**Background**
Makers of inverter welders, battery chargers and motor drives need a single-phase bridge rectifier module: one insulated block that turns mains AC into DC. It bolts to an earthed heat sink inside a cabinet, and electricians exchange it whole. We expect to sell 50,000 a year at a middle price, so cost counts, but not ahead of life in service.

**Goals**
- Deliver 180 A DC continuously with the mounting face at 85 °C.
- Work on supplies up to 480 V, 50 or 60 Hz, and block spikes of twice the supply's peak.
- Withstand 2500 V AC for one minute between the circuit and the heat sink.
- Survive temperature swings of 80 K as the load comes and goes, and storage at -40 °C.
- Share as much of the housing as possible with a planned three-phase type, which has a third AC cable.

**Constraints**
- Heat sink: the standard 62 mm module place, 107 x 62 mm, with four M6 threads on 93 x 48 mm. Bolts are tightened to 5 N m.
- Height: at most 45 mm above the sink with the cable lugs clamped on.
- Mass: at most 550 g.
- DC cables end in M8 lugs and AC cables in M6 lugs, each up to 3 mm thick and tightened to 5 N m. Standard hand tools must do.
- Each cable may pull 100 N away from the sink.
- Between terminals of different polarity, and from terminals to earthed metal: at least 8 mm through air and 12 mm along surfaces.
- The outer housing must meet UL 94 V-0.
- Cabinet air carries dust, and the terminals may be bare.

---

**What the current and the mains ask for**

I rate the module at 200 A, to have a margin over 180 A. Each of the four diodes conducts half the time, so it carries 100 A on average and 200/√2 = 141 A RMS. At about 1.15 V that is 115 W a chip, or 460 W in all, with some 17 W more in the copper. The spikes reach 2 x 480 x √2 = 1358 V, so I buy 1600 V chips, 14 mm square and glass-passivated.

**Four diodes on an earthed sink**

Only two of the four cathodes share a potential, and the sink is earthed, so the chips can't stand on bare metal. A 0.2 mm polymer sheet at 1 W/m K would add 0.9 K/W under a 14.8 mm square, which is 105 K at 115 W. Alumina 0.63 mm thick at 24 W/m K adds 0.12 K/W, or 14 K. Aluminium nitride would be cooler still, but costs too much for a middle-priced module.

I use two tiles of 37 x 55 mm, one for each AC leg. A single tile would put the corners of its soldered copper 44 mm from the middle, where two put them 31 mm away, and the shear in the solder grows with that distance. The second tile carries the same three copper islands turned over, so three blanking tools serve six islands. Islands stand 2.5 mm apart and 1.75 mm from the tile's edge, under gel.

Molybdenum plates 1 mm thick lie under and over each chip, because copper expands far more than silicon. The upper one is 12 mm square and stays inside the chip's glass edge. A copper strap of 11 x 1 mm carries the current to the next island.

**Where four cables fit**

Four terminal pads in one row would take 2 x 20.5 + 2 x 18 = 77 mm of a 79 mm deck, with no room for 8 mm gaps. So DC lies along one long side and AC along the other. The nearest pair is then 9.5 mm apart. That is too short along the surface, so ribs 7 mm high stand between the terminals. The shortest surface path now runs round the end of the long rib and is about 14 mm.

**A clamp that plastic can't slacken**

A moulded-in thread would leave plastic under load. Instead, a loose steel nut sits in a hexagon pocket and the terminal's tab is folded over it. The screw pulls nut, tab, lug and washers together, all metal. Each M8x16 and M6x14 screw still passes 1 mm beyond its nut with a 3 mm lug.

The M8 pocket, with the blind well for the screw's tip, reaches down to 12.4 mm above the sink. Set wholly above the hard fill at 21.5 mm, it would raise the deck by 9 mm and the screw heads from 39 to 48 mm. So the wells hang into the fills.

**Conductors that give**

The terminals are 1.6 mm half-hard copper, nickel-plated. The plastic and the hard fill expand about 13 ppm/K more than copper, so over 80 K the minus leg, 39 mm from the middle, is moved 39 x 13e-6 x 80 = 0.041 mm. A straight post would put that into its solder. Each terminal therefore has a bow below the hard fill: three hairpin fingers on AC, an 11 mm arm on minus, and a flat rail with two fingers on plus. I estimate 3 MPa of shear at the feet, still to be reworked for this travel and tested.

**Soft below, hard above**

Silicone gel covers the chips up to 16 mm. Epoxy from 16 to 21.5 mm holds the terminals: 100 N over the roughly 200 mm² of an AC terminal that it grips is 0.5 MPa.

About 42 cm³ of gel, set at 70 °C, grows by 2.2 cm³ at 125 °C. Shut in under epoxy, it would push the epoxy up. Three walls hang from the deck 1 mm into the gel and keep a 24.3 x 50 mm area open, where the gel rises 1.8 mm.

The middle AC bay, kept for the three-phase type, serves the filling. Gel goes in through a 7 mm hole in the pocket's floor, which then lets the gel breathe, and epoxy through the spare slot.

**Base and bolts**

The base is 3 mm copper. At 5 mm it would add 109 g and take the module to 575 g. As their solder cools, the tiles pull the plate hollow, and a flat one would end with a gap under the chips. It is therefore coined to a dome of 0.24 mm along the bolts. It stands about 0.3 mm proud of the plastic rim at the bolts, so only metal meets the sink.

A bolt at 5 N m pulls about 5/(0.2 x 0.006) = 4.2 kN. On the plastic flange, under a 12.5 mm washer, that is 46 MPa, which creeps when hot. A brass bush in each hole takes the load to the base, and its collar holds the flange down.

**Making 50,000 a year**

- Case: injection-moulded PBT-GF30 V0, every pocket and slot along the draw.
- Base, islands, foils, buffers, straps and terminals: press tools, with round outline corners on all but the straps, which are parted off square. The terminals' fold has an inside radius of one thickness, the least for plated strip.
- Bushes: cold-headed, then knurled.
- Tiles: tape-cast, punched and fired.
- Bought: chips, screws, washers and nuts.

**Order of assembly**

1. Bond foil and islands to the tiles in a furnace.
2. Solder tiles, buffers, chips, straps and terminals to the base in one vacuum run. The plastic would melt here, so the case comes later.
3. Press the bushes into the case and lay silicone adhesive in its groove.
4. Lower the case over the upright tabs; funnels under the slots catch them.
5. Pour and cure the gel, then the epoxy.
6. Drop in the nuts and fold the tabs over them.
7. Test; fit washers, screws and label.

**Check against the brief**

- 180 A at 85 °C: to be tested. I estimate chips at 112 to 121 °C at 200 A.
- 480 V supply and spikes: met, 1600 V against 1358 V.
- 2500 V isolation: to be tested. The alumina alone should bear about 6 kV.
- Air and surface distances: met, 9.5 mm against 8 mm and about 14 mm against 12 mm between terminals. To earth, it is 2.6 mm from the minus tab to the deck's edge and 11.6 mm down to a mounting bolt's head on its washer, again about 14 mm.
- Sink place: met, 106.4 x 61.4 mm within 107 x 62 mm, on 93 x 48 mm holes.
- Mounting bolts at 5 N m: met by calculation for dry threads, about 200 MPa under each bush's foot against the 260 MPa or so that the copper bears. Oiled threads pull harder, to about 270 MPa at a factor of 0.15, and the foot may then bed in. That stays open: the bush needs a wider foot, or the buyer must agree to dry threads.
- Height: met, 39 mm of the 45 mm with 3 mm lugs.
- Mass: met, 466 g of the 550 g.
- Lugs up to 3 mm: met, with 1 mm of screw beyond the nut. Terminal torque of 5 N m: to be tested on the plastic pockets.
- Hand tools: met, but the 6.5 mm of free radius round each mounting bolt takes a socket cap screw and no hexagon socket.
- Cable pull of 100 N: to be tested. All four together put 14.5 MPa on the plastic under the narrow bush collars.
- 80 K swings: to be tested; no cycling result backs the solder joints.
- -40 °C: to be tested. The gel sinks about 3.6 mm in its opening and covers the plus rail by only 0.3 mm.
- UL 94 V-0 housing: not shown. The case material is a V-0 grade, but its listing must hold at the rim's 0.8 mm.
- Shared housing: met in part. The deck already has the third bay, but the mould's core must change to give that pocket a blind well, and the gel then needs another way in and another vent.
- Dust: to be tested. The chips are sealed under gel, but the gel's breathing hole stays open to the cabinet.
- Middle price: not costed; parts and tools must be priced before release.

The nickel may also craze on the folds, outside the contact faces. Folded samples must pass a corrosion test, or the fold needs a larger radius.

design.py (build123d, millimetres) builds the pieces and their assembly, and ends with product, the parts list, where each made piece names the folder of its shop programs. Its other words: bodies: what moves as one, the first standing still; joins: how the copies of a body hold; joints: a tree, each at 0 in the pose drawn; stops: copies that meet at the end of a range; order: each copy with the way it comes from, and how far; show: about six seconds of the product at work; stands: false if it is held, hung or bolted down; mounted: what a wall, door or bench holds; part_of: the larger machine; in_place: wound, tied or threaded where it sits; yearly: how many are made in a year; spec: the ratings, loads, sizes and flows of such a product; tools: tool points with their payload.

FILE: design.py
"""Single-phase bridge rectifier module, 200 A, 1600 V.

Sizes are given as the module lies on its heat sink: z = 0 is the cooling face at the bolts, the DC row is at +y.
"""
from functools import cache
from math import hypot, pi, radians, tan

from build123d import *


# Standard 62 mm module footprint, for four M6 bolts
CASE_L, CASE_W = 106.4, 61.4
FIX_X, FIX_Y, FIX_D = 93, 48, 6.4
COLLAR_D, COLLAR_T = 9, 0.8
BUSH_D, BUSH_GRIP, BUSH_LEAD = 8.5, 0.05, 0.15  # press fit on the knurl's mean diameter
BASE_T, BASE_R, DOME_R = 3, 1.5, 4500  # pre-bow of 0.24 along the bolts and 0.06 across them
RIM, RIM_Z, BASE_PLAY = 0.8, 0.3, 0.2  # the rim ends short of the cooling face

# Case
FLANGE_Z, BLOCK_Z, DECK_Z = 5.5, 19.5, 25.5
BODY_L, BLOCK_W, BLOCK_FLARE = 80, 35, 5  # 6.5 round each bolt, for an M6 washer and a socket cap screw
CORNER_R, BLOCK_R, EDGE_R = 1.5, 1, 0.6
WALL, END_WALL, BOSS_WALL, INSIDE_R, DRAFT = 2.5, 2, 1.6, 1, 1
GROOVE_W, GROOVE_H, VENT_W = 1.1, 0.7, 3  # for the glue bead, and for the air in the end blocks
CHIMNEY_WALL, CHIMNEY_Y, CHIMNEY_Z = 1.3, -21.8, 15  # the open chimney that the gel swells into
RIB_T, RIB_H, RIB_R, RIB_EDGE_R, RIB_INSET = 2.2, 7, 6.5, 0.4, 0.7
DC_RIB_X, AC_RIB_X = 5.4, 12.8
BAY_PITCH, DIVIDER_L, DIVIDER_W, DIVIDER_H, RECESS = 11.5, 11, 2, 0.7, 0.3
MARK_X, MARK_L, MARK_W, MARK_PITCH = 48, 3, 1, 3.2
SIGN_L, SIGN_W, SIGN_H, DC_SIGN_Y, AC_SIGN_Y = 4, 0.7, 0.2, 27.4, -28.2
LABEL_L, LABEL_W, LABEL_T, LABEL_R, LABEL_Z = 60, 19.5, 0.1, 0.5, 14.5

# Terminals, for M8 and M6 cable lugs; back and tip are measured from the screw's axis
POLE_X, DC_Y, AC_Y = 25.5, 15.5, -16
DC_TAB = dict(width=20.5, neck=17.5, back=11.5, tip=10.3, hole=9)
AC_TAB = dict(width=18, neck=16, back=10.5, tip=10.5, hole=6.6)
TERMINAL_T, TAB_R, TAB_NOTCH, SLOT_PLAY = 1.6, 1, 3.3, 0.3  # half-hard strip
FOLD_R, NEUTRAL = 1.6, 0.38  # one thickness, the least for plated strip; neutral fibre in a bend
FUNNEL_W, FUNNEL_H = 1, 1.3  # lead-in under each slot
STEP, BEND_R, OUTLINE_R, SLIT = 5.9, 1.3, 0.4, 1.6
AC_ARM, AC_FINGER, MINUS_ARM, PLUS_FINGER = 9, 5.3, 11, 11.2  # relief bows in the gel
ROOT_Z, SHOULDER_Z = 16.5, 20  # the neck's root and the shoulder, both in the epoxy
BRIDGE_L, BRIDGE_RISE, MINUS_FOOT = 26, 3, 10

# Cross-recessed hexagon screws, JIS B 1256 washers, DIN 127 spring washers, ISO 4032 nuts
M8 = dict(d=8, pitch=1.25, flats=13, head=5.3, cross=7.4, washer_d=17, spring_d=14.8, spring_t=2)
M6 = dict(d=6, pitch=1, flats=10, head=4, cross=5.4, washer_d=12.5, spring_d=11.8, spring_t=1.6)
M8.update(length=16, nut=6.8)
M6.update(length=14, nut=5.2)
WASHER_T, WASHER_PLAY, SPRING_PLAY, NUT_PLAY, WELL_PLAY, TIP_PLAY = 1.6, 0.4, 0.2, 0.2, 1, 0.7

# The bridge inside: two substrates in mirror image, one for each AC leg
TILE_L, TILE_W, TILE_T, TILE_R, TILE_PITCH = 37, 55, 0.63, 1.5, 37.5
FOIL_T, FOIL_R, MARGIN, GAP, MINUS_BAND_Y = 0.3, 0.5, 1.75, 2.5, 13.5
CHIP, CHIP_T, OUTER_CHIP_Y, INNER_CHIP_Y = 14, 0.4, -7.5, -5.75
CATHODE, ANODE, BUFFER_T, BUFFER_R = 14.8, 12, 1, 0.5
STRAP_W, STRAP_T, STRAP_R, STRAP_KNEE, STRAP_REACH = 11, 1, 0.8, 9.2, 16
SOLDER, LAND = 0.1, 0.5  # a soldered joint's thickness (up to 0.3 under the substrates), and the free copper round a foot
GEL_Z, EPOXY_Z = 16, 21.5

BASE_L, BASE_W = CASE_L - 2 * (RIM + BASE_PLAY), CASE_W - 2 * (RIM + BASE_PLAY)
ROOM_L, ROOM_W = BODY_L - 2 * END_WALL, CASE_W - 2 * WALL
COPPER_L, COPPER_W = TILE_L - 2 * MARGIN, TILE_W - 2 * MARGIN
PAD = (COPPER_L - GAP) / 2
CHIP_X = (PAD + GAP) / 2
# The bushes stand on the dished top of the baseplate, and the substrates lie in it
DISH_Z = BASE_T - (hypot(FIX_X, FIX_Y) + BUSH_D) ** 2 / (8 * DOME_R)
FOIL_Z = DISH_Z + hypot(TILE_PITCH + COPPER_L, COPPER_W) ** 2 / (8 * DOME_R) + SOLDER
ISLAND_Z = FOIL_Z + FOIL_T + TILE_T
SOLDER_Z = ISLAND_Z + FOIL_T + SOLDER
CHIP_Z = BUFFER_T + SOLDER
ANODE_Z = CHIP_Z + CHIP_T + SOLDER
STACK = ANODE_Z + BUFFER_T + SOLDER
FOOT_Z = SOLDER_Z + TERMINAL_T / 2
TAB_Z = DECK_Z + TERMINAL_T
FOLD_ALLOWANCE = pi / 2 * (FOLD_R + NEUTRAL * TERMINAL_T)
HEEL_Z = DECK_Z + TAB_NOTCH - TERMINAL_T - 2 * FOLD_R + FOLD_ALLOWANCE  # where a tab widens, while it stands upright
SLOPE = tan(radians(DRAFT))
ON_FLOOR = (Align.CENTER, Align.CENTER, Align.MIN)

FIXINGS = [Pos(x * FIX_X / 2, y * FIX_Y / 2) for x in (-1, 1) for y in (-1, 1)]
DC_POLES = [Pos(x, DC_Y) for x in (-POLE_X, POLE_X)]
AC_POLES = [Pos(x, AC_Y) for x in (-POLE_X, POLE_X)]
AC_BAYS = [*AC_POLES, Pos(0, AC_Y)]
MINUS, PLUS = DC_POLES[0] * Rot(0, 0, -90), DC_POLES[1]
TILES = [Pos(x * TILE_PITCH / 2, 0) for x in (-1, 1)]
PATTERNS = [TILES[0] * Pos(0, 0, ISLAND_Z), TILES[1] * Pos(0, 0, ISLAND_Z + FOIL_T) * Rot(0, 180, 0)]  # the same islands, turned over
# Cathodes down. The outer diodes stand on the AC islands and are strapped to minus, the inner ones on the plus islands, strapped to AC
DIODES = [Pos(side * (TILE_PITCH / 2 + x), y, SOLDER_Z) * Rot(0, 0, turn)
          for side in (-1, 1) for x, y, turn in ((CHIP_X, OUTER_CHIP_Y, 0), (-CHIP_X, INNER_CHIP_Y, 180))]


def plate(length, width, thickness, radius):
    with BuildPart() as part:
        with BuildSketch():
            RectangleRounded(length, width, radius)
        extrude(amount=thickness)
    return part.part


def head_z(size):
    return TAB_Z + WASHER_T + size["spring_t"]


def leg_y(tab):
    return TERMINAL_T / 2 - tab["back"]


# Case and base

def drafted(length, width, top, radius, edge):
    """A block with rounded edges that rises from the top of the baseplate."""
    with BuildPart() as block:
        with BuildSketch(Plane.XY.offset(BASE_T)):
            RectangleRounded(length, width, radius)
        extrude(amount=top - BASE_T, taper=DRAFT)
        fillet(block.edges().group_by(Axis.Z)[-1], edge)
    return block.part


def end_blocks():
    """Both low blocks, flared into the end walls, each with two low dividers and six blind slot marks."""
    with BuildPart() as blocks:
        with BuildSketch(Plane.XY.offset(BASE_T)) as plan:
            RectangleRounded(CASE_L, BLOCK_W, BLOCK_R)
            RectangleRounded(BODY_L - EDGE_R / 3, CASE_W - 2 * WALL, CORNER_R)
            fillet(plan.vertices().sort_by_distance((0, 0))[:4], BLOCK_FLARE)
        extrude(amount=BLOCK_Z - BASE_T, taper=DRAFT)
        fillet(blocks.edges().group_by(Axis.Z)[-1], EDGE_R)
        with BuildSketch(Plane.XY.offset(BLOCK_Z)), GridLocations(0, BAY_PITCH, 1, 2):
            Rectangle(BODY_L + 2 * DIVIDER_L, DIVIDER_W)
        extrude(amount=DIVIDER_H)
        with BuildSketch(Plane.XY.offset(BLOCK_Z)), GridLocations(2 * MARK_X, BAY_PITCH, 2, 3), GridLocations(0, MARK_PITCH, 1, 2):
            Rectangle(MARK_L, MARK_W)
        extrude(amount=-RECESS, mode=Mode.SUBTRACT)
    return blocks.part


def rib(length, round_ends):
    """A barrier along y, from y = 0."""
    with BuildPart() as part:
        with BuildSketch(Plane.XY.offset(DECK_Z)):
            Rectangle(RIB_T, length, align=(Align.CENTER, Align.MIN))
        extrude(amount=RIB_H, taper=DRAFT)
        ends = part.edges().group_by(Axis.Z)[-1].filter_by(Axis.X).sort_by(Axis.Y)
        fillet(ends[-round_ends:], RIB_R)
        fillet(part.edges().group_by(Axis.Z)[-1].filter_by(Axis.Y), RIB_EDGE_R)
    return part.part


def polarity_signs():
    with BuildLine() as wave:
        SagittaArc((-SIGN_L / 2 - SIGN_W, 0), (0, 0), SIGN_W)
        SagittaArc((0, 0), (SIGN_L / 2 + SIGN_W, 0), -SIGN_W)
        offset(amount=SIGN_W / 2)
    with BuildPart() as signs:
        with BuildSketch(Plane.XY.offset(DECK_Z)):
            with Locations((-POLE_X, DC_SIGN_Y), (POLE_X, DC_SIGN_Y)):
                Rectangle(SIGN_L, SIGN_W)
            with Locations((POLE_X, DC_SIGN_Y)):
                Rectangle(SIGN_W, SIGN_L - SIGN_W)
            with Locations((0, AC_SIGN_Y)), GridLocations(POLE_X, 0, 3, 1):
                add(Face(wave.wire()))
        extrude(amount=SIGN_H, dir=(0, 0, 1))
    return signs.part


def nut_seat(size, wall=0, with_well=True):
    """The hexagon pocket and the well for the screw's tip; with a wall, the boss round them."""
    floor = DECK_Z - size["nut"] - NUT_PLAY - wall
    well = head_z(size) - size["length"] - TIP_PLAY - wall
    with BuildPart() as seat:
        with BuildSketch(Plane.XY.offset(floor)):
            RegularPolygon((size["flats"] + NUT_PLAY) / 2 + wall, 6, major_radius=False)
        extrude(amount=DECK_Z - wall - floor, taper=-DRAFT / 2)
        if with_well:
            with BuildSketch(Plane.XY.offset(well)):
                Circle((size["d"] + WELL_PLAY) / 2 + wall)
            extrude(amount=floor - well, taper=-DRAFT / 2)
    return seat.part


def terminal_slot(tab):
    """Through the deck, rounded on the side that the tab is folded over."""
    back, front = -tab["back"] - SLOT_PLAY, TERMINAL_T - tab["back"] + SLOT_PLAY
    bottom = DECK_Z - WALL - INSIDE_R / 2
    with BuildPart() as slot:
        with BuildSketch(Plane.YZ) as section:
            Polygon((back, bottom), (front, bottom), (front, DECK_Z), (front + WALL, DECK_Z), (front + WALL, TAB_Z), (back, TAB_Z), align=None)
            fillet(section.vertices().sort_by_distance((front, DECK_Z))[0], FOLD_R - SLOT_PLAY)
        extrude(amount=tab["width"] / 2 + SLOT_PLAY, both=True)
    return slot.part


def funnel(tab):
    """Leads the upright tab into its slot as the case is lowered."""
    with BuildPart() as part:
        for z, flare in ((DECK_Z - WALL - INSIDE_R, FUNNEL_W), (DECK_Z - WALL, FUNNEL_W), (DECK_Z - WALL + FUNNEL_H, 0)):
            with BuildSketch(Plane.XY.offset(z)), Locations((0, leg_y(tab))):
                Rectangle(tab["width"] + 2 * (SLOT_PLAY + flare), TERMINAL_T + 2 * (SLOT_PLAY + flare))
        loft(ruled=True)
    return part.part


def chimney(wall):
    """Its three walls hang from the deck into the gel, and keep the epoxy off the middle of it. With a wall their outside, without it their inside."""
    with BuildPart() as part:
        with BuildSketch(Plane.XY.offset(CHIMNEY_Z)), Locations((0, CHIMNEY_Y - wall)):
            RectangleRounded(2 * (AC_RIB_X + wall) - CHIMNEY_WALL, CASE_W, INSIDE_R + wall, align=(Align.CENTER, Align.MIN))
        extrude(amount=DECK_Z - CHIMNEY_Z, taper=-DRAFT / 2 if wall else DRAFT / 2)
    return part.part


@cache
def bridge_room():
    # The hollow of the case, with the chimney and the nut bosses hanging into it
    with BuildPart() as room:
        add(drafted(ROOM_L, ROOM_W, DECK_Z - WALL, CORNER_R, INSIDE_R))
        add(chimney(CHIMNEY_WALL) - chimney(0), mode=Mode.SUBTRACT)
        for size, places in ((M8, (MINUS, PLUS)), (M6, AC_POLES)):
            with Locations(*places):
                add(nut_seat(size, BOSS_WALL), mode=Mode.SUBTRACT)
        # The hole in the spare pocket's floor runs through: the gel goes in there, and the chimney breathes by it
        with Locations(AC_BAYS[-1]):
            add(nut_seat(M6, BOSS_WALL, with_well=False), mode=Mode.SUBTRACT)
    return room.part


@cache
def case_outside():
    """The case above the baseplate, before it is cored out."""
    inset = (DECK_Z - BASE_T) * SLOPE + RIB_INSET
    with BuildPart() as case:
        add(drafted(CASE_L, CASE_W, FLANGE_Z, CORNER_R, EDGE_R))
        add(end_blocks())
        add(drafted(BODY_L, CASE_W, DECK_Z, CORNER_R, EDGE_R))
        # Barriers that lengthen the creepage between the terminals
        with Locations(Pos(BODY_L / 2 - inset, 0) * Rot(0, 0, 90)):
            add(rib(BODY_L - 2 * inset, round_ends=2))
        with GridLocations(2 * DC_RIB_X, 0, 2, 1):
            add(rib(CASE_W / 2 - inset, round_ends=1))
        with GridLocations(2 * AC_RIB_X, 0, 2, 1):
            add(rib(CASE_W / 2 - inset, round_ends=1), rotation=(0, 0, 180))
        add(polarity_signs())
        # Nut pockets and terminal slots; the epoxy goes in through the spare slot
        for size, places in ((M8, (MINUS, PLUS)), (M6, AC_BAYS)):
            with Locations(*places):
                add(nut_seat(size), mode=Mode.SUBTRACT)
        for tab, places in ((DC_TAB, (MINUS, PLUS)), (AC_TAB, AC_BAYS)):
            with Locations(*places):
                add(terminal_slot(tab), mode=Mode.SUBTRACT)
    return case.part


def make_case():
    core_l = (CASE_L - ROOM_L) / 2 - 2 * WALL
    with BuildPart() as case:
        add(case_outside())
        # Rim that locates the baseplate
        with BuildSketch(Plane.XY.offset(RIM_Z)):
            RectangleRounded(CASE_L, CASE_W, CORNER_R)
            offset(amount=-RIM, mode=Mode.SUBTRACT)
        extrude(amount=BASE_T - RIM_Z)
        add(bridge_room(), mode=Mode.SUBTRACT)
        with BuildPart(mode=Mode.SUBTRACT):
            for tab, places in ((DC_TAB, (MINUS, PLUS)), (AC_TAB, AC_BAYS)):
                with Locations(*places):
                    add(funnel(tab))
            add(drafted(ROOM_L, ROOM_W, DECK_Z, CORNER_R, INSIDE_R), mode=Mode.INTERSECT)
        # Cored end blocks
        with GridLocations(ROOM_L + 2 * WALL + core_l, 0, 2, 1):
            add(drafted(core_l, BLOCK_W - 2 * WALL, BLOCK_Z - WALL, BLOCK_R, EDGE_R), mode=Mode.SUBTRACT)
        # Glue groove round the bridge; outside it, a vent from each end block to the gap at the rim
        with BuildSketch(Plane.XY.offset(BASE_T)):
            RectangleRounded(ROOM_L + 2 * (WALL - RIM), CASE_W - 2 * RIM, CORNER_R + WALL - RIM)
            offset(amount=-GROOVE_W, mode=Mode.SUBTRACT)
            with GridLocations(CASE_L - 2 * RIM - WALL, 0, 2, 1):
                Rectangle(WALL, VENT_W)
        extrude(amount=GROOVE_H, mode=Mode.SUBTRACT)
        with Locations(*FIXINGS):
            Hole((BUSH_D - BUSH_GRIP) / 2)
    return case.part


def make_bush():
    """Pressed in from above. The shank takes the bolt's load to the baseplate, and the collar holds the flange down."""
    # The straight knurl in the flange is drawn plain
    with BuildPart() as bush:
        Cylinder(BUSH_D / 2, FLANGE_Z - BASE_T, align=ON_FLOOR)
        chamfer(bush.edges().sort_by(Axis.Z)[0], BUSH_LEAD)
        with Locations((0, 0, FLANGE_Z - BASE_T)):
            Cylinder(COLLAR_D / 2, COLLAR_T, align=ON_FLOOR)
        Hole(FIX_D / 2)
    return bush.part


def dished(z, thickness):
    """A round slab, wider than the module, that is domed toward the heat sink; z is the middle of its underside."""
    rise = BODY_L**2 / (2 * DOME_R)
    with BuildPart() as slab:
        with BuildSketch(Plane.XZ):
            with BuildLine():
                for middle, edge in ((z, z + rise), (z + thickness, z + thickness + rise)):
                    TangentArc((0, middle), (BODY_L, edge), tangent=(1, 0))
                Line((0, z), (0, z + thickness))
                Line((BODY_L, z + rise), (BODY_L, z + thickness + rise))
            make_face()
        revolve(axis=Axis.Z)
    return slab.part


def make_baseplate():
    """Pre-bowed: the substrates take out 0.1 to 0.2 of the bow as their solder cools, and the bolts press the rest onto the sink."""
    # Drawn with its whole bow, as it leaves the press
    with BuildPart() as base:
        add(Pos(0, 0, -BASE_T) * plate(BASE_L, BASE_W, 3 * BASE_T, BASE_R))
        add(dished(DISH_Z - BASE_T, BASE_T), mode=Mode.INTERSECT)
        with Locations(*FIXINGS):
            Hole(FIX_D / 2)
    return base.part


def make_label():
    return plate(LABEL_L, LABEL_W, LABEL_T, LABEL_R)


# Substrates and diodes

def make_tile():
    """Its corners are round, to clear those of the case."""
    return plate(TILE_L, TILE_W, TILE_T, TILE_R)


def make_back_foil():
    return plate(COPPER_L, COPPER_W, FOIL_T, FOIL_R)


def l_shape(edge, band, arm):
    """Corners of an island: a band along one end of the tile, and an arm down its left side."""
    left = -COPPER_L / 2
    return [(left, edge), (-left, edge), (-left, band), (left + PAD, band), (left + PAD, arm), (left, arm)]


AC_ISLAND = l_shape(-COPPER_W / 2, INNER_CHIP_Y - PAD / 2 - GAP, OUTER_CHIP_Y + PAD / 2)
MINUS_ISLAND = l_shape(COPPER_W / 2, MINUS_BAND_Y, OUTER_CHIP_Y + PAD / 2 + GAP)
PLUS_ISLAND = [(GAP / 2, INNER_CHIP_Y - PAD / 2), (COPPER_L / 2, INNER_CHIP_Y - PAD / 2), (COPPER_L / 2, MINUS_BAND_Y - GAP), (GAP / 2, MINUS_BAND_Y - GAP)]


def island(corners):
    with BuildPart() as foil:
        with BuildSketch() as outline:
            Polygon(*corners, align=None)
            fillet(outline.vertices(), FOIL_R)
        extrude(amount=FOIL_T, dir=(0, 0, 1))
    return foil.part


def make_ac_island():
    return island(AC_ISLAND)


def make_plus_island():
    return island(PLUS_ISLAND)


def make_minus_island():
    return island(MINUS_ISLAND)


def make_cathode_buffer():
    """Larger than the chip, to carry its edge and a fillet of solder."""
    return plate(CATHODE, CATHODE, BUFFER_T, BUFFER_R)


def make_anode_buffer():
    """Smaller than the chip, to stay inside its glass edge."""
    return plate(ANODE, ANODE, BUFFER_T, BUFFER_R)


def make_diode_chip():
    with BuildPart() as chip:
        Box(CHIP, CHIP, CHIP_T, align=ON_FLOOR)
    return chip.part


# Straps and terminals

def strip(path, thickness, radius, width):
    """Strip bent along a middle line of (y, z) corners, with an inside radius at each."""
    with BuildPart() as part:
        with BuildSketch(Plane.YZ):
            with BuildLine():
                if len(path) > 2:
                    FilletPolyline(*path, radius=radius + thickness / 2)
                else:
                    Line(*path)
            trace(line_width=thickness)
        extrude(amount=width / 2, both=True)
    return part.part


# The strap's step is the diode's stack with its solder layers
STRAP_PATH = [(y, z + STRAP_T / 2) for y, z in ((-STRAP_W / 2, STACK), (STRAP_KNEE, STACK), (STRAP_KNEE + STACK, 0), (STRAP_REACH, 0))]


def make_strap():
    return strip(STRAP_PATH, STRAP_T, STRAP_R, STRAP_W)


# Each terminal is drawn about its screw's axis. Below its neck it is a set of strips: a middle line (y, z), and from x to x
BOW_Z, TOE_Y = FOOT_Z + STEP, COPPER_W / 2 - LAND
AC_LEG, DC_LEG = leg_y(AC_TAB), leg_y(DC_TAB)

# AC: a hairpin of three fingers, which also give sideways, to the AC island
AC_BOW = [(AC_LEG, SHOULDER_Z), (AC_LEG, BOW_Z), (AC_LEG + AC_ARM, BOW_Z), (AC_LEG + AC_ARM, FOOT_Z), (-TOE_Y - AC_Y, FOOT_Z)]
AC_STRIPS = [(AC_BOW, n * (AC_FINGER + SLIT) - AC_FINGER / 2, n * (AC_FINGER + SLIT) + AC_FINGER / 2) for n in (-1, 0, 1)]

# Plus: a flat rail over the chips, with the leg bent up from it and a finger bent down to each plus island
RAIL_Z = SOLDER_Z + STACK + STRAP_T + GAP + TERMINAL_T / 2
RAIL_EDGE = (AC_Y + AC_LEG + AC_ARM + TERMINAL_T / 2 + GAP - DC_Y, RAIL_Z)
FINGER_X, FINGER_Y = (TILE_PITCH - COPPER_L) / 2 + LAND, MINUS_BAND_Y + LAND - GAP - TERMINAL_T / 2 - DC_Y
PLUS_BOW = [RAIL_EDGE, (FINGER_Y, RAIL_Z), (FINGER_Y, FOOT_Z), (INNER_CHIP_Y + ANODE / 2 + GAP - DC_Y, FOOT_Z)]
PLUS_STRIPS = [([RAIL_EDGE, (DC_LEG, RAIL_Z), (DC_LEG, SHOULDER_Z)], -DC_TAB["width"] / 2, DC_TAB["width"] / 2),
               ([RAIL_EDGE, (DC_LEG - BEND_R - TERMINAL_T, RAIL_Z)], -POLE_X - PLUS_FINGER, 0),
               *[(PLUS_BOW, x - POLE_X, x - POLE_X + PLUS_FINGER) for x in (FINGER_X, -FINGER_X - PLUS_FINGER)]]

# Minus: a wide arm to the near minus island, and a bridge for half the current on to the far one
NEAR_TOE, FAR_HEEL = POLE_X - BRIDGE_L / 2, POLE_X + BRIDGE_L / 2
MINUS_BOW = [(DC_LEG, SHOULDER_Z), (DC_LEG, BOW_Z), (DC_LEG + MINUS_ARM, BOW_Z), (DC_LEG + MINUS_ARM, FOOT_Z)]
MINUS_BRIDGE = [(NEAR_TOE, FOOT_Z), (NEAR_TOE + BRIDGE_RISE, FOOT_Z + BRIDGE_RISE),
                (FAR_HEEL - BRIDGE_RISE, FOOT_Z + BRIDGE_RISE), (FAR_HEEL, FOOT_Z), (FAR_HEEL + MINUS_FOOT, FOOT_Z)]
BAND_X = DC_Y - MINUS_BAND_Y - LAND
MINUS_STRIPS = [(MINUS_BOW + MINUS_BRIDGE, DC_Y - TOE_Y, BAND_X),
                ([*MINUS_BOW, (POLE_X - (TILE_PITCH + GAP) / 2 - LAND, FOOT_Z)], BAND_X, DC_Y - OUTER_CHIP_Y - STRAP_REACH - LAND)]


def terminal(tab, strips, folded):
    """The tab stands upright until the case and the nut are in place, and is then folded over the nut."""
    y, z = leg_y(tab), TAB_Z - TERMINAL_T / 2
    heel = TAB_NOTCH - tab["back"]
    if folded:
        neck, seat = [(heel, z), (y, z), (y, ROOT_Z)], Plane((0, heel, z))
    else:
        neck, seat = [(y, HEEL_Z), (y, ROOT_Z)], Plane((0, y, HEEL_Z), x_dir=(1, 0, 0), z_dir=(0, -1, 0))
    with BuildPart() as part:
        add(strip(neck, TERMINAL_T, FOLD_R, tab["neck"]))
        for path, left, right in strips:
            add(Pos((left + right) / 2, 0) * strip(path, TERMINAL_T, BEND_R, right - left))
        # The outline's corners are the edges that run through the thickness
        corners = (part.edges() - part.edges().filter_by(Axis.X)).filter_by(lambda edge: abs(edge.length - TERMINAL_T) < 0.001)
        fillet(corners.filter_by_position(Axis.Z, 0, DECK_Z), OUTLINE_R)
        with BuildSketch(seat):
            RectangleRounded(tab["width"], tab["tip"] - heel, TAB_R, align=(Align.CENTER, Align.MIN))
            with Locations((0, -heel)):
                Circle(tab["hole"] / 2, mode=Mode.SUBTRACT)
        extrude(amount=TERMINAL_T / 2, both=True)
    return part.part


def make_ac_terminal(folded=True):
    return terminal(AC_TAB, AC_STRIPS, folded)


def make_plus_terminal(folded=True):
    return terminal(DC_TAB, PLUS_STRIPS, folded)


def make_minus_terminal(folded=True):
    return terminal(DC_TAB, MINUS_STRIPS, folded)


# Fills

def terminals():
    return [MINUS * make_minus_terminal(), PLUS * make_plus_terminal(), *[pole * make_ac_terminal() for pole in AC_POLES]]


def solder(part, side=0, depth=SOLDER):
    """The room that the solder takes under a piece, or with side -1 on top of it."""
    return [extrude(face, depth) for face in part.faces().filter_by(Axis.Z).group_by(Axis.Z)[side]]


def make_gel():
    """Insulates the chips and islands, leaves the relief bows free to flex, and swells and shrinks in the chimney."""
    foils = [tile * Pos(0, 0, FOIL_Z) * make_back_foil() for tile in TILES]
    tiles = [tile * Pos(0, 0, FOIL_Z + FOIL_T) * make_tile() for tile in TILES]
    islands = [pattern * island(corners) for pattern in PATTERNS for corners in (AC_ISLAND, PLUS_ISLAND, MINUS_ISLAND)]
    anode = Pos(0, 0, ANODE_Z) * make_anode_buffer()
    stack = [make_cathode_buffer(), Pos(0, 0, CHIP_Z) * make_diode_chip(), anode, make_strap()]
    soldered_on = [*terminals(), *[diode * part for diode in DIODES for part in stack]]
    joints = [*[layer for part in soldered_on for layer in solder(part)], *[diode * solder(anode, -1)[0] for diode in DIODES],
              *[solder(foil, depth=BASE_T)[0] for foil in foils]]
    with BuildPart() as gel:
        add(bridge_room())
        add(plate(ROOM_L, ROOM_W, BASE_T, CORNER_R))
        split(bisect_by=Plane.XY.offset(GEL_Z), keep=Keep.BOTTOM)
        add(dished(DISH_Z - 2 * BASE_T, 2 * BASE_T), mode=Mode.SUBTRACT)
        add([*foils, *tiles, *islands, *soldered_on, *joints], mode=Mode.SUBTRACT)
    return gel.part


def make_epoxy():
    """Lies on the gel round the chimney, and takes the cables' pull from the terminals' shoulders."""
    with BuildPart() as epoxy:
        with Locations((0, 0, GEL_Z)):
            Box(BODY_L, CASE_W, EPOXY_Z - GEL_Z, align=ON_FLOOR)
        add(bridge_room(), mode=Mode.INTERSECT)
        for part in (chimney(CHIMNEY_WALL / 2), *terminals()):
            add(part, mode=Mode.SUBTRACT)
    return epoxy.part


# Bought fasteners

def hexagon(flats, height, profile):
    """A hexagon whose corners are turned off to a profile (r, z)."""
    with BuildPart() as part:
        with BuildSketch():
            RegularPolygon(flats / 2, 6, major_radius=False)
        extrude(amount=height)
        with BuildSketch(Plane.XZ):
            Polygon((0, 0), *profile, (0, height), align=None)
        revolve(axis=Axis.Z, mode=Mode.INTERSECT)
    return part.part


def make_nut(size):
    r, h = size["flats"] / 2, size["nut"]
    with BuildPart() as nut:
        add(hexagon(size["flats"], h, [(r, 0), (1.2 * r, 0.15 * r), (1.2 * r, h - 0.15 * r), (r, h)]))
        Hole(size["d"] / 2)
    return nut.part


def make_screw(size):
    r, h, cross = size["flats"] / 2, size["head"], size["cross"]
    depth = 0.7 * h
    with BuildPart() as screw:
        add(hexagon(size["flats"], h, [(r, 0), (1.13 * r, 0.05 * h), (1.13 * r, 0.75 * h), (0.93 * r, h)]))
        Cylinder(size["d"] / 2, size["length"], align=(Align.CENTER, Align.CENTER, Align.MAX))
        chamfer(screw.edges().sort_by(Axis.Z)[0], size["pitch"] / 2)
        with BuildPart(mode=Mode.SUBTRACT):  # cross recess
            with BuildSketch(Plane.XY.offset(h)):
                Rectangle(cross, cross / 5)
                Rectangle(cross / 5, cross)
                RegularPolygon(0.4 * cross, 4)
            extrude(amount=-depth)
            with Locations((0, 0, h - depth)):
                Cone(cross / 8, cross / 2, depth, align=ON_FLOOR, mode=Mode.INTERSECT)
    return screw.part


def make_washer(size):
    with BuildPart() as washer:
        Cylinder(size["washer_d"] / 2, WASHER_T, align=ON_FLOOR)
        Hole((size["d"] + WASHER_PLAY) / 2)
    return washer.part


def make_spring_washer(size):
    """Pressed flat under the tightened screw, from a free height of twice its thickness."""
    bore = size["d"] + SPRING_PLAY
    with BuildPart() as washer:
        with BuildSketch(Plane.XZ), Locations((bore / 2, 0)):
            RectangleRounded((size["spring_d"] - bore) / 2, size["spring_t"], size["spring_t"] / 5, align=Align.MIN)
        revolve(axis=Axis.Z, revolution_arc=355)
    return washer.part


POSE = Location((0, 0, CASE_W / 2), (90, 0, 0))
LABEL_SEAT = Location((0, CASE_W / 2 - (LABEL_Z - BASE_T) * SLOPE, LABEL_Z), (DRAFT - 90, 0, 0))
DC_TURNS, AC_TURNS = (100, 40), (20, 5)

if __name__ == "__main__":
    assembly = Compound(children=[
        POSE * make_baseplate(),  # Baseplate-1
        POSE * make_case(),  # Case-1
        *[POSE * at * Pos(0, 0, BASE_T) * make_bush() for at in FIXINGS],  # Bush
        *[POSE * at * Pos(0, 0, FOIL_Z) * make_back_foil() for at in TILES],  # Back foil
        *[POSE * at * Pos(0, 0, FOIL_Z + FOIL_T) * make_tile() for at in TILES],  # Tile
        *[POSE * at * make_ac_island() for at in PATTERNS],  # AC island
        *[POSE * at * make_plus_island() for at in PATTERNS],  # Plus island
        *[POSE * at * make_minus_island() for at in PATTERNS],  # Minus island
        *[POSE * at * make_cathode_buffer() for at in DIODES],  # Cathode buffer
        *[POSE * at * Pos(0, 0, CHIP_Z) * make_diode_chip() for at in DIODES],  # Diode chip
        *[POSE * at * Pos(0, 0, ANODE_Z) * make_anode_buffer() for at in DIODES],  # Anode buffer
        *[POSE * at * make_strap() for at in DIODES],  # Strap
        POSE * MINUS * make_minus_terminal(),  # Minus terminal-1
        POSE * PLUS * make_plus_terminal(),  # Plus terminal-1
        *[POSE * at * make_ac_terminal() for at in AC_POLES],  # AC terminal
        POSE * make_gel(),  # Gel-1
        POSE * make_epoxy(),  # Epoxy-1
        *[POSE * at * Pos(0, 0, DECK_Z - M8["nut"]) * make_nut(M8) for at in (MINUS, PLUS)],  # DC nut
        *[POSE * at * Pos(0, 0, DECK_Z - M6["nut"]) * make_nut(M6) for at in AC_POLES],  # AC nut
        *[POSE * at * Pos(0, 0, TAB_Z) * make_washer(M8) for at in DC_POLES],  # DC washer
        *[POSE * at * Pos(0, 0, TAB_Z) * make_washer(M6) for at in AC_POLES],  # AC washer
        *[POSE * at * Pos(0, 0, TAB_Z + WASHER_T) * make_spring_washer(M8) for at in DC_POLES],  # DC spring washer
        *[POSE * at * Pos(0, 0, TAB_Z + WASHER_T) * Rot(0, 0, 180) * make_spring_washer(M6) for at in AC_POLES],  # AC spring washer
        *[POSE * at * Pos(0, 0, head_z(M8)) * Rot(0, 0, turn) * make_screw(M8) for at, turn in zip(DC_POLES, DC_TURNS)],  # DC screw
        *[POSE * at * Pos(0, 0, head_z(M6)) * Rot(0, 0, turn) * make_screw(M6) for at, turn in zip(AC_POLES, AC_TURNS)],  # AC screw
        POSE * LABEL_SEAT * make_label(),  # Label-1
    ])


def made(name, material, finish, **more):
    return {name: {"folder": name.lower().replace(" ", "_"), "material": material, "finish": finish, **more}}


def fasteners(row, size):
    m, steel = f"M{size['d']}", {"material": "steel", "finish": "nickel"}
    thread = {"male": True, "d": size["d"], "pitch": size["pitch"], "from": [0, 0, 0], "to": [0, 0, -size["length"]]}
    return {f"{row} screw": {"bought": f"GB/T 29.2 {m}x{size['length']} hexagon head screw with cross recess", **steel, "threads": [thread]},
            f"{row} spring washer": {"bought": f"DIN 127 B spring washer {m}", **steel, "material": "spring steel"},
            f"{row} washer": {"bought": f"JIS B 1256 plain washer {m}", **steel},
            f"{row} nut": {"bought": f"ISO4032 {m}"}}


def copies(name, count):
    return [f"{name}-{n + 1}" for n in range(count)]


def from_front(*names):
    return {"put": list(names), "from": [0, -1, 0], "travel": 50}


def soldered(*chain):
    return [[a, b, "solder"] for a, b in zip(chain, chain[1:])]


def diode(n, cathode, anode):
    return soldered(cathode, f"Cathode buffer-{n}", f"Diode chip-{n}", f"Anode buffer-{n}", f"Strap-{n}", anode)


def screw_joint(name, size, at):
    turns = (DECK_Z + size["length"] - head_z(size)) / size["pitch"]
    return {"name": name, "type": "screw", "on": "module", "moves": name, "at": list((POSE * at * Pos(0, 0, TAB_Z)).position),
            "axis": [0, -1, 0], "pitch": size["pitch"], "range": [0, round(360 * turns)], "comes_out": True}


ISLANDS = ("AC island", "Plus island", "Minus island")
TERMINALS = ["Minus terminal-1", "Plus terminal-1", *copies("AC terminal", 2)]
CLAMPS = {"minus screw": ("DC", 1), "plus screw": ("DC", 2), "left AC screw": ("AC", 1), "right AC screw": ("AC", 2)}

product = {
    "name": "Single-phase bridge rectifier module, 200 A, 1600 V",
    "yearly": 50000,
    "pieces": {
        **made("Case", "PBT-GF30 V0", "#303032 plastic"),
        **made("Baseplate", "copper", "nickel"),
        **made("Bush", "brass C260", "nickel"),
        **made("Tile", "ceramic Al2O3", "white"),
        **made("Back foil", "copper", "copper"),
        **made("AC island", "copper", "copper"),
        **made("Plus island", "copper", "copper"),
        **made("Minus island", "copper", "copper"),
        **made("Cathode buffer", "molybdenum", "nickel"),
        **made("Anode buffer", "molybdenum", "nickel"),
        **made("Strap", "copper ETP", "copper"),
        **made("Minus terminal", "copper ETP", "nickel", set=True),
        **made("Plus terminal", "copper ETP", "nickel", set=True),
        **made("AC terminal", "copper ETP", "nickel", set=True),
        **made("Gel", "silicone gel", "clear"),
        **made("Epoxy", "cast epoxy", "black plastic"),
        **made("Label", "polyester film", "white plastic"),
        "Diode chip": {"bought": "glass-passivated rectifier diode chip 14 x 14, 100 A 1600 V, 115 W",
                       "material": "silicon", "finish": "dark grey", "grams": 0.2},
        **fasteners("DC", M8),
        **fasteners("AC", M6),
    },
    "bodies": {"module": ["Baseplate-1"],
               **{name: [f"{row} screw-{n}", f"{row} spring washer-{n}", f"{row} washer-{n}"] for name, (row, n) in CLAMPS.items()}},
    "joins": [
        *[[f"{foil}-{n}", f"Tile-{n}", "braze"] for foil in ("Back foil", *ISLANDS) for n in (1, 2)],
        # Vacuum reflow in a jig; the solder layers are drawn as the gaps that they fill
        *soldered("Back foil-1", "Baseplate-1", "Back foil-2"),
        *diode(1, cathode="AC island-1", anode="Minus island-1"),
        *diode(2, cathode="Plus island-1", anode="AC island-1"),
        *diode(3, cathode="AC island-2", anode="Minus island-2"),
        *diode(4, cathode="Plus island-2", anode="AC island-2"),
        *soldered("Minus island-1", "Minus terminal-1", "Minus island-2"),
        *soldered("Plus island-1", "Plus terminal-1", "Plus island-2"),
        *soldered("AC island-1", "AC terminal-1"),
        *soldered("AC island-2", "AC terminal-2"),
        *[[bush, "Case-1", "press"] for bush in copies("Bush", 4)],
        # Heat-cured silicone in the groove, while pins through the bushes keep the holes in line; the bead isn't drawn
        ["Case-1", "Baseplate-1", "glue"],
        ["Gel-1", "Baseplate-1", "glue"],  # it clings to all that it wets and carries no load
        *[["Epoxy-1", other, "glue"] for other in ("Case-1", *TERMINALS)],
        ["Label-1", "Case-1", "glue"],
    ],
    "joints": [screw_joint(*clamp) for clamp in zip(CLAMPS, (M8, M8, M6, M6), DC_POLES + AC_POLES)],
    "stops": [{"joint": name, "at": 0, "between": [f"{row} washer-{n}", tab]} for (name, (row, n)), tab in zip(CLAMPS.items(), TERMINALS)],
    "order": [
        *[{"group": f"substrate {n}", "steps": [{"put": [f"Back foil-{n}"]}, from_front(f"Tile-{n}"),
                                                from_front(*[f"{name}-{n}" for name in ISLANDS])]} for n in (1, 2)],
        {"group": "case", "steps": [{"put": ["Case-1"]}, from_front(*copies("Bush", 4))]},
        {"put": ["Baseplate-1"]},
        from_front("@substrate 1"),
        from_front("@substrate 2"),
        *[from_front(*copies(name, 4)) for name in ("Cathode buffer", "Diode chip", "Anode buffer", "Strap")],
        from_front(*TERMINALS),
        from_front("@case"),
        {"put": ["Gel-1"], "in_place": "poured"},
        {"put": ["Epoxy-1"], "in_place": "poured"},
        *[from_front(*copies(f"DC {name}", 2), *copies(f"AC {name}", 2)) for name in ("nut", "washer", "spring washer", "screw")],
        {"put": ["Label-1"], "from": [0, 0, 1], "travel": 10},
    ],
    "show": [{"move": {name: 1800 for name in CLAMPS}, "seconds": 3}, {"move": {name: 0 for name in CLAMPS}, "seconds": 3}],
    "stands": False,
    "mounted": ["Baseplate-1"],
    "part_of": "inverter welder",
    "spec": {
        "mates": [["Baseplate-1", "module 62"],
                  *[[screw, "stud M8"] for screw in copies("DC screw", 2)], *[[screw, "stud M6"] for screw in copies("AC screw", 2)],
                  *[[nut, "M8"] for nut in copies("DC nut", 2)], *[[nut, "M6"] for nut in copies("AC nut", 2)]],
        "swap": {"pull": [0, -1, 0], "grip": "Case-1", "release": "screws", "live": False, "tools": True},
        # ka is the peak surge of one half wave, with the fuse outside, not a breaking capacity
        "volts": 480, "amps": 200, "hz": 50, "ka": 1.8, "watts_lost": 480, "cooling": "baseplate on a heat sink",
        "size": [CASE_L, round(head_z(M8) + M8["head"] + BASE_T - DISH_Z, 1), CASE_W], "grams": 466,
        "loads": [{"on": tab, "newtons": 100, "way": [0, -1, 0]} for tab in TERMINALS],
    },
}
